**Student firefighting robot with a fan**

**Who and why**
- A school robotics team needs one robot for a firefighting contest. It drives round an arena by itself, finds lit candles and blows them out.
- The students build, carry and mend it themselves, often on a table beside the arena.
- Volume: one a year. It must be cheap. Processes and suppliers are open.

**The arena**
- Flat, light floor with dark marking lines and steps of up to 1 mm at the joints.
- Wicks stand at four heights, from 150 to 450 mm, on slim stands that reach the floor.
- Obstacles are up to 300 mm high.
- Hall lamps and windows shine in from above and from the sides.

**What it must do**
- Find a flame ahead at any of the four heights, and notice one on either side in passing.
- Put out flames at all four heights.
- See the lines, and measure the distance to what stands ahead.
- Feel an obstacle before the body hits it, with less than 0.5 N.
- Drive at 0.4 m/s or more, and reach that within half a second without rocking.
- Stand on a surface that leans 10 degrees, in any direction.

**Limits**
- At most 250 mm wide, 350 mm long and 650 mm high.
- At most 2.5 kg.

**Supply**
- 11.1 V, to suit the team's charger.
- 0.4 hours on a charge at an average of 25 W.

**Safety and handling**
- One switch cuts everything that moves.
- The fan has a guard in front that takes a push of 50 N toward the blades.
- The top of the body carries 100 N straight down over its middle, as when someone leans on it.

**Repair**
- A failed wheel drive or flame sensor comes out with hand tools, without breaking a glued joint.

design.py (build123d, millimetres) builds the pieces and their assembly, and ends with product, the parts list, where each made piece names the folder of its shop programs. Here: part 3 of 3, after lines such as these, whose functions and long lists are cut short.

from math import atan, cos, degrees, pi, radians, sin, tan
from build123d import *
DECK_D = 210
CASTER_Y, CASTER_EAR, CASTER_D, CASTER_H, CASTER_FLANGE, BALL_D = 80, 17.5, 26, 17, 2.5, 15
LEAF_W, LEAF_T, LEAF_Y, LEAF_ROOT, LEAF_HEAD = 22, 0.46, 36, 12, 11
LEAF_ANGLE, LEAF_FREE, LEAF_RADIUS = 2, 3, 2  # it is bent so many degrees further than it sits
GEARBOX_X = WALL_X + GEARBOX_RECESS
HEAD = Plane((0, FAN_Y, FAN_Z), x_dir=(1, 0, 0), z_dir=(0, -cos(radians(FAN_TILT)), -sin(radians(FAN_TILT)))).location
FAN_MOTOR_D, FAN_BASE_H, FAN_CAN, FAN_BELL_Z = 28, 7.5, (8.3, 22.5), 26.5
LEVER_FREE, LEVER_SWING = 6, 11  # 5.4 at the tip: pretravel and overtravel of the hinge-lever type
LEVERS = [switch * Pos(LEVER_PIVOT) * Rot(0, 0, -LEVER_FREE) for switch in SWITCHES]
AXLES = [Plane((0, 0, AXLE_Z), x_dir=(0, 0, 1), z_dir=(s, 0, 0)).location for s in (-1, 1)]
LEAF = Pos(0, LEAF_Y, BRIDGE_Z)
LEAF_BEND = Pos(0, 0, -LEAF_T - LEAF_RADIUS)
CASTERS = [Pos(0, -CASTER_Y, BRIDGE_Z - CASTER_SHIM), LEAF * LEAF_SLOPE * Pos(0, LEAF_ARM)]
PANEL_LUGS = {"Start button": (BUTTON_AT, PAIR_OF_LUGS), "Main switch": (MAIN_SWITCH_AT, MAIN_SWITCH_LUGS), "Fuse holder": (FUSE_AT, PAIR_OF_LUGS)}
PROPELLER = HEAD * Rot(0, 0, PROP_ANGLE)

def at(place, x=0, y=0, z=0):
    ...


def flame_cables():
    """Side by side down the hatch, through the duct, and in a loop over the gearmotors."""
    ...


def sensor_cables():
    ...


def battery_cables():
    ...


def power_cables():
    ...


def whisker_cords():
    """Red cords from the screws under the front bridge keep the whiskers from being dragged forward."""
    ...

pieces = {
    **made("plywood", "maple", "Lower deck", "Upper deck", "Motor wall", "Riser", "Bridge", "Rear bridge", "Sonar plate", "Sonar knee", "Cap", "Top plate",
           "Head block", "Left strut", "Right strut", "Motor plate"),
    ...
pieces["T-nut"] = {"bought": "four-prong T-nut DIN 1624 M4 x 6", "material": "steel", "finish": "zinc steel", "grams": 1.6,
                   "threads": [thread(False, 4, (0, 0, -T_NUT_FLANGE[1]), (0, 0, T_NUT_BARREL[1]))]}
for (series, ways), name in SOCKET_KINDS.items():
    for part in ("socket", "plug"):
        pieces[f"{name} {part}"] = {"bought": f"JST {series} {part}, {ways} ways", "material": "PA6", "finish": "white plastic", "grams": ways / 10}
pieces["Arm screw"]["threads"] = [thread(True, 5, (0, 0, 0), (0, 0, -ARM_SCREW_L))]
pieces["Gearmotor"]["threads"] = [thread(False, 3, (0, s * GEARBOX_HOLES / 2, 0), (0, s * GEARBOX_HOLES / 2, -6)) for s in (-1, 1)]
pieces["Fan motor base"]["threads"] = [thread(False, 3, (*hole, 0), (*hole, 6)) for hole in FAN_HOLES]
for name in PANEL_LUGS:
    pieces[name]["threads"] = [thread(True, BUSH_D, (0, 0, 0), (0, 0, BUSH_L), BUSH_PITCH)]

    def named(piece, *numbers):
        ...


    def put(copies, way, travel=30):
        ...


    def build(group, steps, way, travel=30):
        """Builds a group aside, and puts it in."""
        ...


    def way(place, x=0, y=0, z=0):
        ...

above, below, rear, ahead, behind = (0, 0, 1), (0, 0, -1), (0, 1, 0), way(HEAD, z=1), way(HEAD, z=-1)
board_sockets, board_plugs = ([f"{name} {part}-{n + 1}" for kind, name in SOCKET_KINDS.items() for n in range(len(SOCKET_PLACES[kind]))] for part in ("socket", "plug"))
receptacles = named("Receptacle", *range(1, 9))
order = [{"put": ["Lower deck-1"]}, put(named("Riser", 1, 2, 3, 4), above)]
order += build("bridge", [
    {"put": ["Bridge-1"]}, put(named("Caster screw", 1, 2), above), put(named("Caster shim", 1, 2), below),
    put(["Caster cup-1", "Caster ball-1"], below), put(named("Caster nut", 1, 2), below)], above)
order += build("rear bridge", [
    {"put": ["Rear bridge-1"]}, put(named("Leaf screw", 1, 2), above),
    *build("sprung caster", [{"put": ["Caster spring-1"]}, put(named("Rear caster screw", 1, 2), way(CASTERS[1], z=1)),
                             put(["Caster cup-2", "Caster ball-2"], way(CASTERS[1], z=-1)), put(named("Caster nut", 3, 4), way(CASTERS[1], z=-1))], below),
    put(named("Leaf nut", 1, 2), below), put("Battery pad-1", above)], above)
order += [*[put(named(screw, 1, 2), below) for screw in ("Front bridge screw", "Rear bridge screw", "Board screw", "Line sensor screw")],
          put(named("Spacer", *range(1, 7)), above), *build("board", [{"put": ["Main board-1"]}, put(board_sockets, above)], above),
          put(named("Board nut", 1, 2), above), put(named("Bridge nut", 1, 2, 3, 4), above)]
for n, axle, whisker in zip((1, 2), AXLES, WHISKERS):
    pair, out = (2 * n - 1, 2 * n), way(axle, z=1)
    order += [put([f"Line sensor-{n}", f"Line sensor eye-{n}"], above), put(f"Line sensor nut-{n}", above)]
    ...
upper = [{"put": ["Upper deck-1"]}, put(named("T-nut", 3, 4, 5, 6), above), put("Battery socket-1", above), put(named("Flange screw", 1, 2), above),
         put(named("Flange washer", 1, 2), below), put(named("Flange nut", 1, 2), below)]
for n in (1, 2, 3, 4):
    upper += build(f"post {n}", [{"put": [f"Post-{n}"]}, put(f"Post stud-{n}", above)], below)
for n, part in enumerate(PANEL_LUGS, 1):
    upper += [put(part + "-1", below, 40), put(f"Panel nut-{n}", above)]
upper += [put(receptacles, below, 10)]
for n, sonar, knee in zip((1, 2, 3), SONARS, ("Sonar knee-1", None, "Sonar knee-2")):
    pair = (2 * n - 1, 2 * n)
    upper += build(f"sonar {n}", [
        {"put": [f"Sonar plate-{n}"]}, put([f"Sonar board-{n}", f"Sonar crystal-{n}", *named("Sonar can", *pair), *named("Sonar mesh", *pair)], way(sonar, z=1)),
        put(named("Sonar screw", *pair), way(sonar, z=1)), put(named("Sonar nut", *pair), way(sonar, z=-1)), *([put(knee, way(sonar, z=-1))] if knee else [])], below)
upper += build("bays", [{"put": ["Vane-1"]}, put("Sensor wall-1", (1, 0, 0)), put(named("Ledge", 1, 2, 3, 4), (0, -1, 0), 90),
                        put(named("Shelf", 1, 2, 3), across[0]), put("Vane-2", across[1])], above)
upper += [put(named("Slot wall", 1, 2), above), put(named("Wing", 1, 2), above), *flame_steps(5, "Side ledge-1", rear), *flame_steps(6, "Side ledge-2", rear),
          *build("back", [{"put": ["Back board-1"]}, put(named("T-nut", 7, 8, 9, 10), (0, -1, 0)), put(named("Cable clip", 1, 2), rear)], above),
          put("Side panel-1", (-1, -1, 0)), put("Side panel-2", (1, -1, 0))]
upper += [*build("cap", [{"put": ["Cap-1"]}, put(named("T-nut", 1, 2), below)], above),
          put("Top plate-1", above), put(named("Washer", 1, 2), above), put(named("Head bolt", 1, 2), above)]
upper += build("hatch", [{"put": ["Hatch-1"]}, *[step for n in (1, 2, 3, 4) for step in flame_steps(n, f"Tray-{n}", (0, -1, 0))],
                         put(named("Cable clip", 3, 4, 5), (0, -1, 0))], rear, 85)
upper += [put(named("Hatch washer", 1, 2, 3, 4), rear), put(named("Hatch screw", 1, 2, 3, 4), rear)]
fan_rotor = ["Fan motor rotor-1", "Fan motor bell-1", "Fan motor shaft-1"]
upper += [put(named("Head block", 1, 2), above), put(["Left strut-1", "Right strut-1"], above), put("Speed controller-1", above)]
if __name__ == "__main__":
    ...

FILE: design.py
    upper += build("fan", [
        {"put": ["Motor plate-1"]}, put("Arm screw-1", ahead), put(["Fan motor base-1", "Fan motor stator-1", *named("Fan motor bearing", 1, 2), *fan_rotor], ahead),
        put(named("Fan motor screw", 1, 2, 3, 4), behind), put("Propeller adapter-1", ahead), put("Adapter set screw-1", way(PROPELLER, y=1), 10),
        put("Propeller-1", ahead), put("Propeller nut-1", ahead)], ahead, 40)
    upper += [put("Guard arm-1", behind, 25), put("Arm washer-1", behind, 20), put("Wing nut-1", behind, 20)]
    for n in (1, 2):
        upper += build(f"rod {n}", [{"put": [f"Guard rod-{n}"]}, put(f"Nut-{n}", behind), put(f"Washer-{n + 2}", behind), put(f"Nut-{n + 4}", ahead)], ahead)
    upper += [put(named("Washer", 5, 6), behind, 10), put(named("Nut", 3, 4), behind, 10), put("Fan guard-1", ahead), put(named("Guard nut", 1, 2), ahead, 10)]
    # Every plug goes into the board from above while the upper half is raised; its leads have loops for 120 of lift. Posts and their screws take 0.4 N m.
    battery = ["Battery-1", "Battery protection-1", "Balance plug-1"]
    order += [{"group": "upper half", "steps": upper}, put(board_plugs, above, 15), put("@upper half", above, 120), put(named("Lower post screw", 1, 2, 3, 4), below),
              put(battery, rear, 90), {"put": ["Battery strap-1"], "in_place": "wound"}, put("Battery plug-1", above)]

    glued = {
        "Lower deck-1": named("Riser", 1, 2, 3, 4),
        "Bridge-1": named("Riser", 1, 2), "Rear bridge-1": named("Riser", 3, 4) + ["Battery pad-1"], "Battery-1": ["Battery protection-1"],
        "Upper deck-1": named("Sonar plate", 1, 2, 3) + named("Sonar knee", 1, 2) + named("Vane", 1, 2) + named("Wing", 1, 2) + named("Slot wall", 1, 2) + ["Back board-1"],
        "Sonar plate-1": ["Sonar knee-1"], "Sonar plate-3": ["Sonar knee-2"], "Hatch-1": named("Tray", 1, 2, 3, 4) + named("Cable clip", 3, 4, 5),
        "Cap-1": named("Vane", 1, 2) + named("Wing", 1, 2) + named("Slot wall", 1, 2) + ["Back board-1"],
        "Sensor wall-1": named("Ledge", 1, 2, 3, 4), "Back board-1": named("Slot wall", 1, 2) + named("Cable clip", 1, 2),
        **{f"Vane-{n}": named("Shelf", 1, 2, 3) + ["Sensor wall-1", f"Side panel-{n}"] for n in (1, 2)},
        **{f"Wing-{n}": [f"Side panel-{n}", f"Slot wall-{n}"] for n in (1, 2)},
        **{f"Slot wall-{n}": [f"Side ledge-{n}"] for n in (1, 2)},
        **{f"Microswitch lever-{n}": [f"Lever binding-{n}"] for n in (1, 2)},
        "Top plate-1": named("Head block", 1, 2) + ["Left strut-1", "Right strut-1", "Speed controller-1"],
        "Left strut-1": ["Head block-1", "Motor plate-1"], "Right strut-1": ["Head block-2", "Motor plate-1"]}
    # The speed controller, the clips, the battery's pad and protection board and the levers' binding are held by adhesive tape, which counts as glue
    # Set screws, spinner nuts, motor screws, post studs and the guard's nuts go in with thread locker, which the joins leave out
    joins = [[a, b, "glue"] for a, others in glued.items() for b in others]
    # Plugs and receptacles are held by their sprung contacts, not by their housings
    joins += [[plug, socket, "press"] for plug, socket in zip(["Battery plug-1"] + board_plugs, ["Battery socket-1"] + board_sockets)]
    joins += [[receptacle, part, "press"] for receptacle, part in zip(receptacles, [name + "-1" for name, (_, tabs) in PANEL_LUGS.items() for _ in tabs])]
    joins += [[socket, "Main board-1", "solder"] for socket in board_sockets]
    joins += [[nut, board, "press"] for nut, board in zip(named("T-nut", *range(1, 11)), 2 * ["Cap-1"] + 4 * ["Upper deck-1"] + 4 * ["Back board-1"])]
    joins += [["Battery strap-1", other, "tie"] for other in ("Battery-1", "Rear bridge-1")]  # the strap closes by hook and loop
    joins += [["Balance plug-1", "Battery-1", "rests"]]  # at the end of its lead
    for n in (1, 2):
        joins += [[f"Tyre-{n}", f"Rim-{n}", "press"], [f"Whisker-{n}", f"Microswitch lever-{n}", "solder"]]
        joins += [[sleeve, f"Whisker-{n}", "crimp"] for sleeve in named("Whisker sleeve", 2 * n - 1, 2 * n)]  # they are shrunk on with heat

    bodies = {"frame": ["Lower deck-1"], "fan": fan_rotor + ["Propeller adapter-1", "Adapter set screw-1", "Propeller-1", "Propeller nut-1"]}
    joints = [{"name": "fan", "type": "hinge", "on": "frame", "moves": "fan", "at": list(at(HEAD, z=FAN_BASE_H)), "axis": list(behind)}]
    drives = [{"joint": "fan", "by": ["Fan motor stator-1", "Fan motor rotor-1"], "rated": 0.025, "peak": 0.06, "speed": 63000}]
    bodies["rear suspension"] = ["Caster cup-2", *named("Rear caster screw", 1, 2), *named("Caster nut", 3, 4)]
    joints += [{"name": "rear suspension", "type": "hinge", "on": "frame", "moves": "rear suspension", "at": list((LEAF * LEAF_BEND).position), "axis": [1, 0, 0],
                "range": [0, LEAF_ANGLE], "flexes": "Caster spring-1", "holds_by": "load"}]
    stops = []
    for n, side, end, carrier, axle, lever, caster in zip((1, 2), ("left", "right"), ("front", "rear"), ("frame", "rear suspension"), AXLES, LEVERS, CASTERS):
        wheel, whisker, ball = side + " wheel", side + " whisker", end + " caster"
        bodies[wheel] = [f"{piece}-{n}" for piece in ("Gearmotor shaft", "Wheel hub", "Hub set screw", "Rim", "Tyre", "Wheel washer", "Spinner nut")]
        bodies[whisker] = [f"Microswitch lever-{n}", f"Whisker-{n}", f"Lever binding-{n}", *named("Whisker sleeve", 2 * n - 1, 2 * n)]
        bodies[ball] = [f"Caster ball-{n}"]
        joints += [
            {"name": wheel, "type": "hinge", "on": "frame", "moves": wheel, "at": list(at(axle, z=GEARBOX_X)), "axis": [1, 0, 0]},
            # An obstacle presses the whisker in; the switch's own spring, which isn't drawn, returns it
            {"name": whisker, "type": "hinge", "on": "frame", "moves": whisker, "at": list(lever.position), "axis": list(way(lever, z=1)),
             "range": [0, LEVER_SWING], "holds_by": "load"},
            {"name": ball, "type": "hinge", "on": carrier, "moves": ball, "at": list(at(caster, z=BALL_D / 2 - CASTER_H)), "axis": [1, 0, 0]}]
        drives.append({"joint": wheel, "by": [f"Gearmotor-{n}", f"Gearmotor shaft-{n}"], "rated": 0.09, "peak": 0.35, "speed": 720})  # on 11.1 V
        stops += [{"joint": whisker, "at": angle, "between": [f"Microswitch lever-{n}", f"Microswitch-{n}"]} for angle in (0, LEVER_SWING)]

    product = {
        "name": "Firefighting contest robot with fan", "yearly": 1,
        "pieces": pieces, "bodies": bodies, "joins": joins, "joints": joints, "stops": stops, "drives": drives, "order": order,
        "springs": [{"copy": "Caster spring-1", "from": ["frame", list(at(LEAF, z=-LEAF_T / 2))], "to": ["rear suspension", list(at(CASTERS[1], z=LEAF_T / 2))]}],
        "rolls": {"along": [0, -1, 0], "wheels": [["left wheel", "Tyre-1"], ["right wheel", "Tyre-2"], ["front caster", "Caster ball-1"], ["rear caster", "Caster ball-2"]]},
        # 11.1 V rail, 10 A: battery with its protection board, XT60 plug and socket, fuse and two-pole main switch, which cuts every drive; 1 mm2 wires.
        #   The main board measures this rail, and the controller stops the drives at 10.2 V. The pack is charged by its XT60 and its balance lead.
        #   Fan motor, about 1 A with this propeller and 6.5 A at peak torque: the 20 A speed controller, by three phase leads;
        #   its 1 mm2 pair and its pulse lead run up the tower's back. The pulse lead (0.14 mm2, signal and ground) ends in the board's only JST ZH plug.
        #   Main board, 3 A, by a 0.5 mm2 pair: a DRV8871 bridge for each gearmotor (1.3 A stalled), by a six-way lead
        #   that also carries the encoder, of which one channel is read.
        # 5 V rail, 0.5 A, from the converter on the main board: Arduino Nano, two encoders, three sonars (four-way leads; each has its own trigger and echo),
        #   six flame sensors (three-way leads down the tower's core, which share one plug and its supply pins) and two line sensors (three-way leads);
        #   these eight are read through a 74HC4051.
        # Inputs of the Nano, each by a pair of wires: the two microswitches and the start button. D0 and D1 are left to the USB port.
        # A lead of several wires is drawn as one round cable, and its plug at a module as part of that module
        "cables": battery_cables() + power_cables() + flame_cables() + sensor_cables() + whisker_cords(),
        # It feels an obstacle with its whiskers and backs off. Then it drives up to a candle at a steady 150 mm/s,
        # starts the fan with the wick 350 ahead of the axle, and stops by the front sonar with the wick 180 ahead,
        # where the tallest candle clears the guard by 20; it backs away, so that the jet sweeps down through every flame height.
        "show": [{"move": {"roll": 100}, "seconds": 0.7},
                 {"move": {"roll": 120, "left whisker": LEVER_SWING, "right whisker": LEVER_SWING}, "seconds": 0.3},
                 {"move": {"roll": 70, "left whisker": 0, "right whisker": 0}, "seconds": 0.5},
                 {"move": {"roll": 150}, "seconds": 0.55, "steady": True},
                 {"move": {"roll": 320, "fan": 1725}, "seconds": 1.15, "steady": True},
                 {"move": {"roll": 0, "fan": 5025}, "seconds": 2.2, "steady": True}],
        # The mass is an estimate from the sizes.
        "spec": {"grams": 1800, "volts": 11.1, "watts": 25, "run_hours": 0.4, "size": [DECK_D, None, None],
                 "loads": [{"on": "Top plate-1", "newtons": 100, "way": list(below)}, {"on": "Fan guard-1", "newtons": 50, "way": list(behind)}]}}
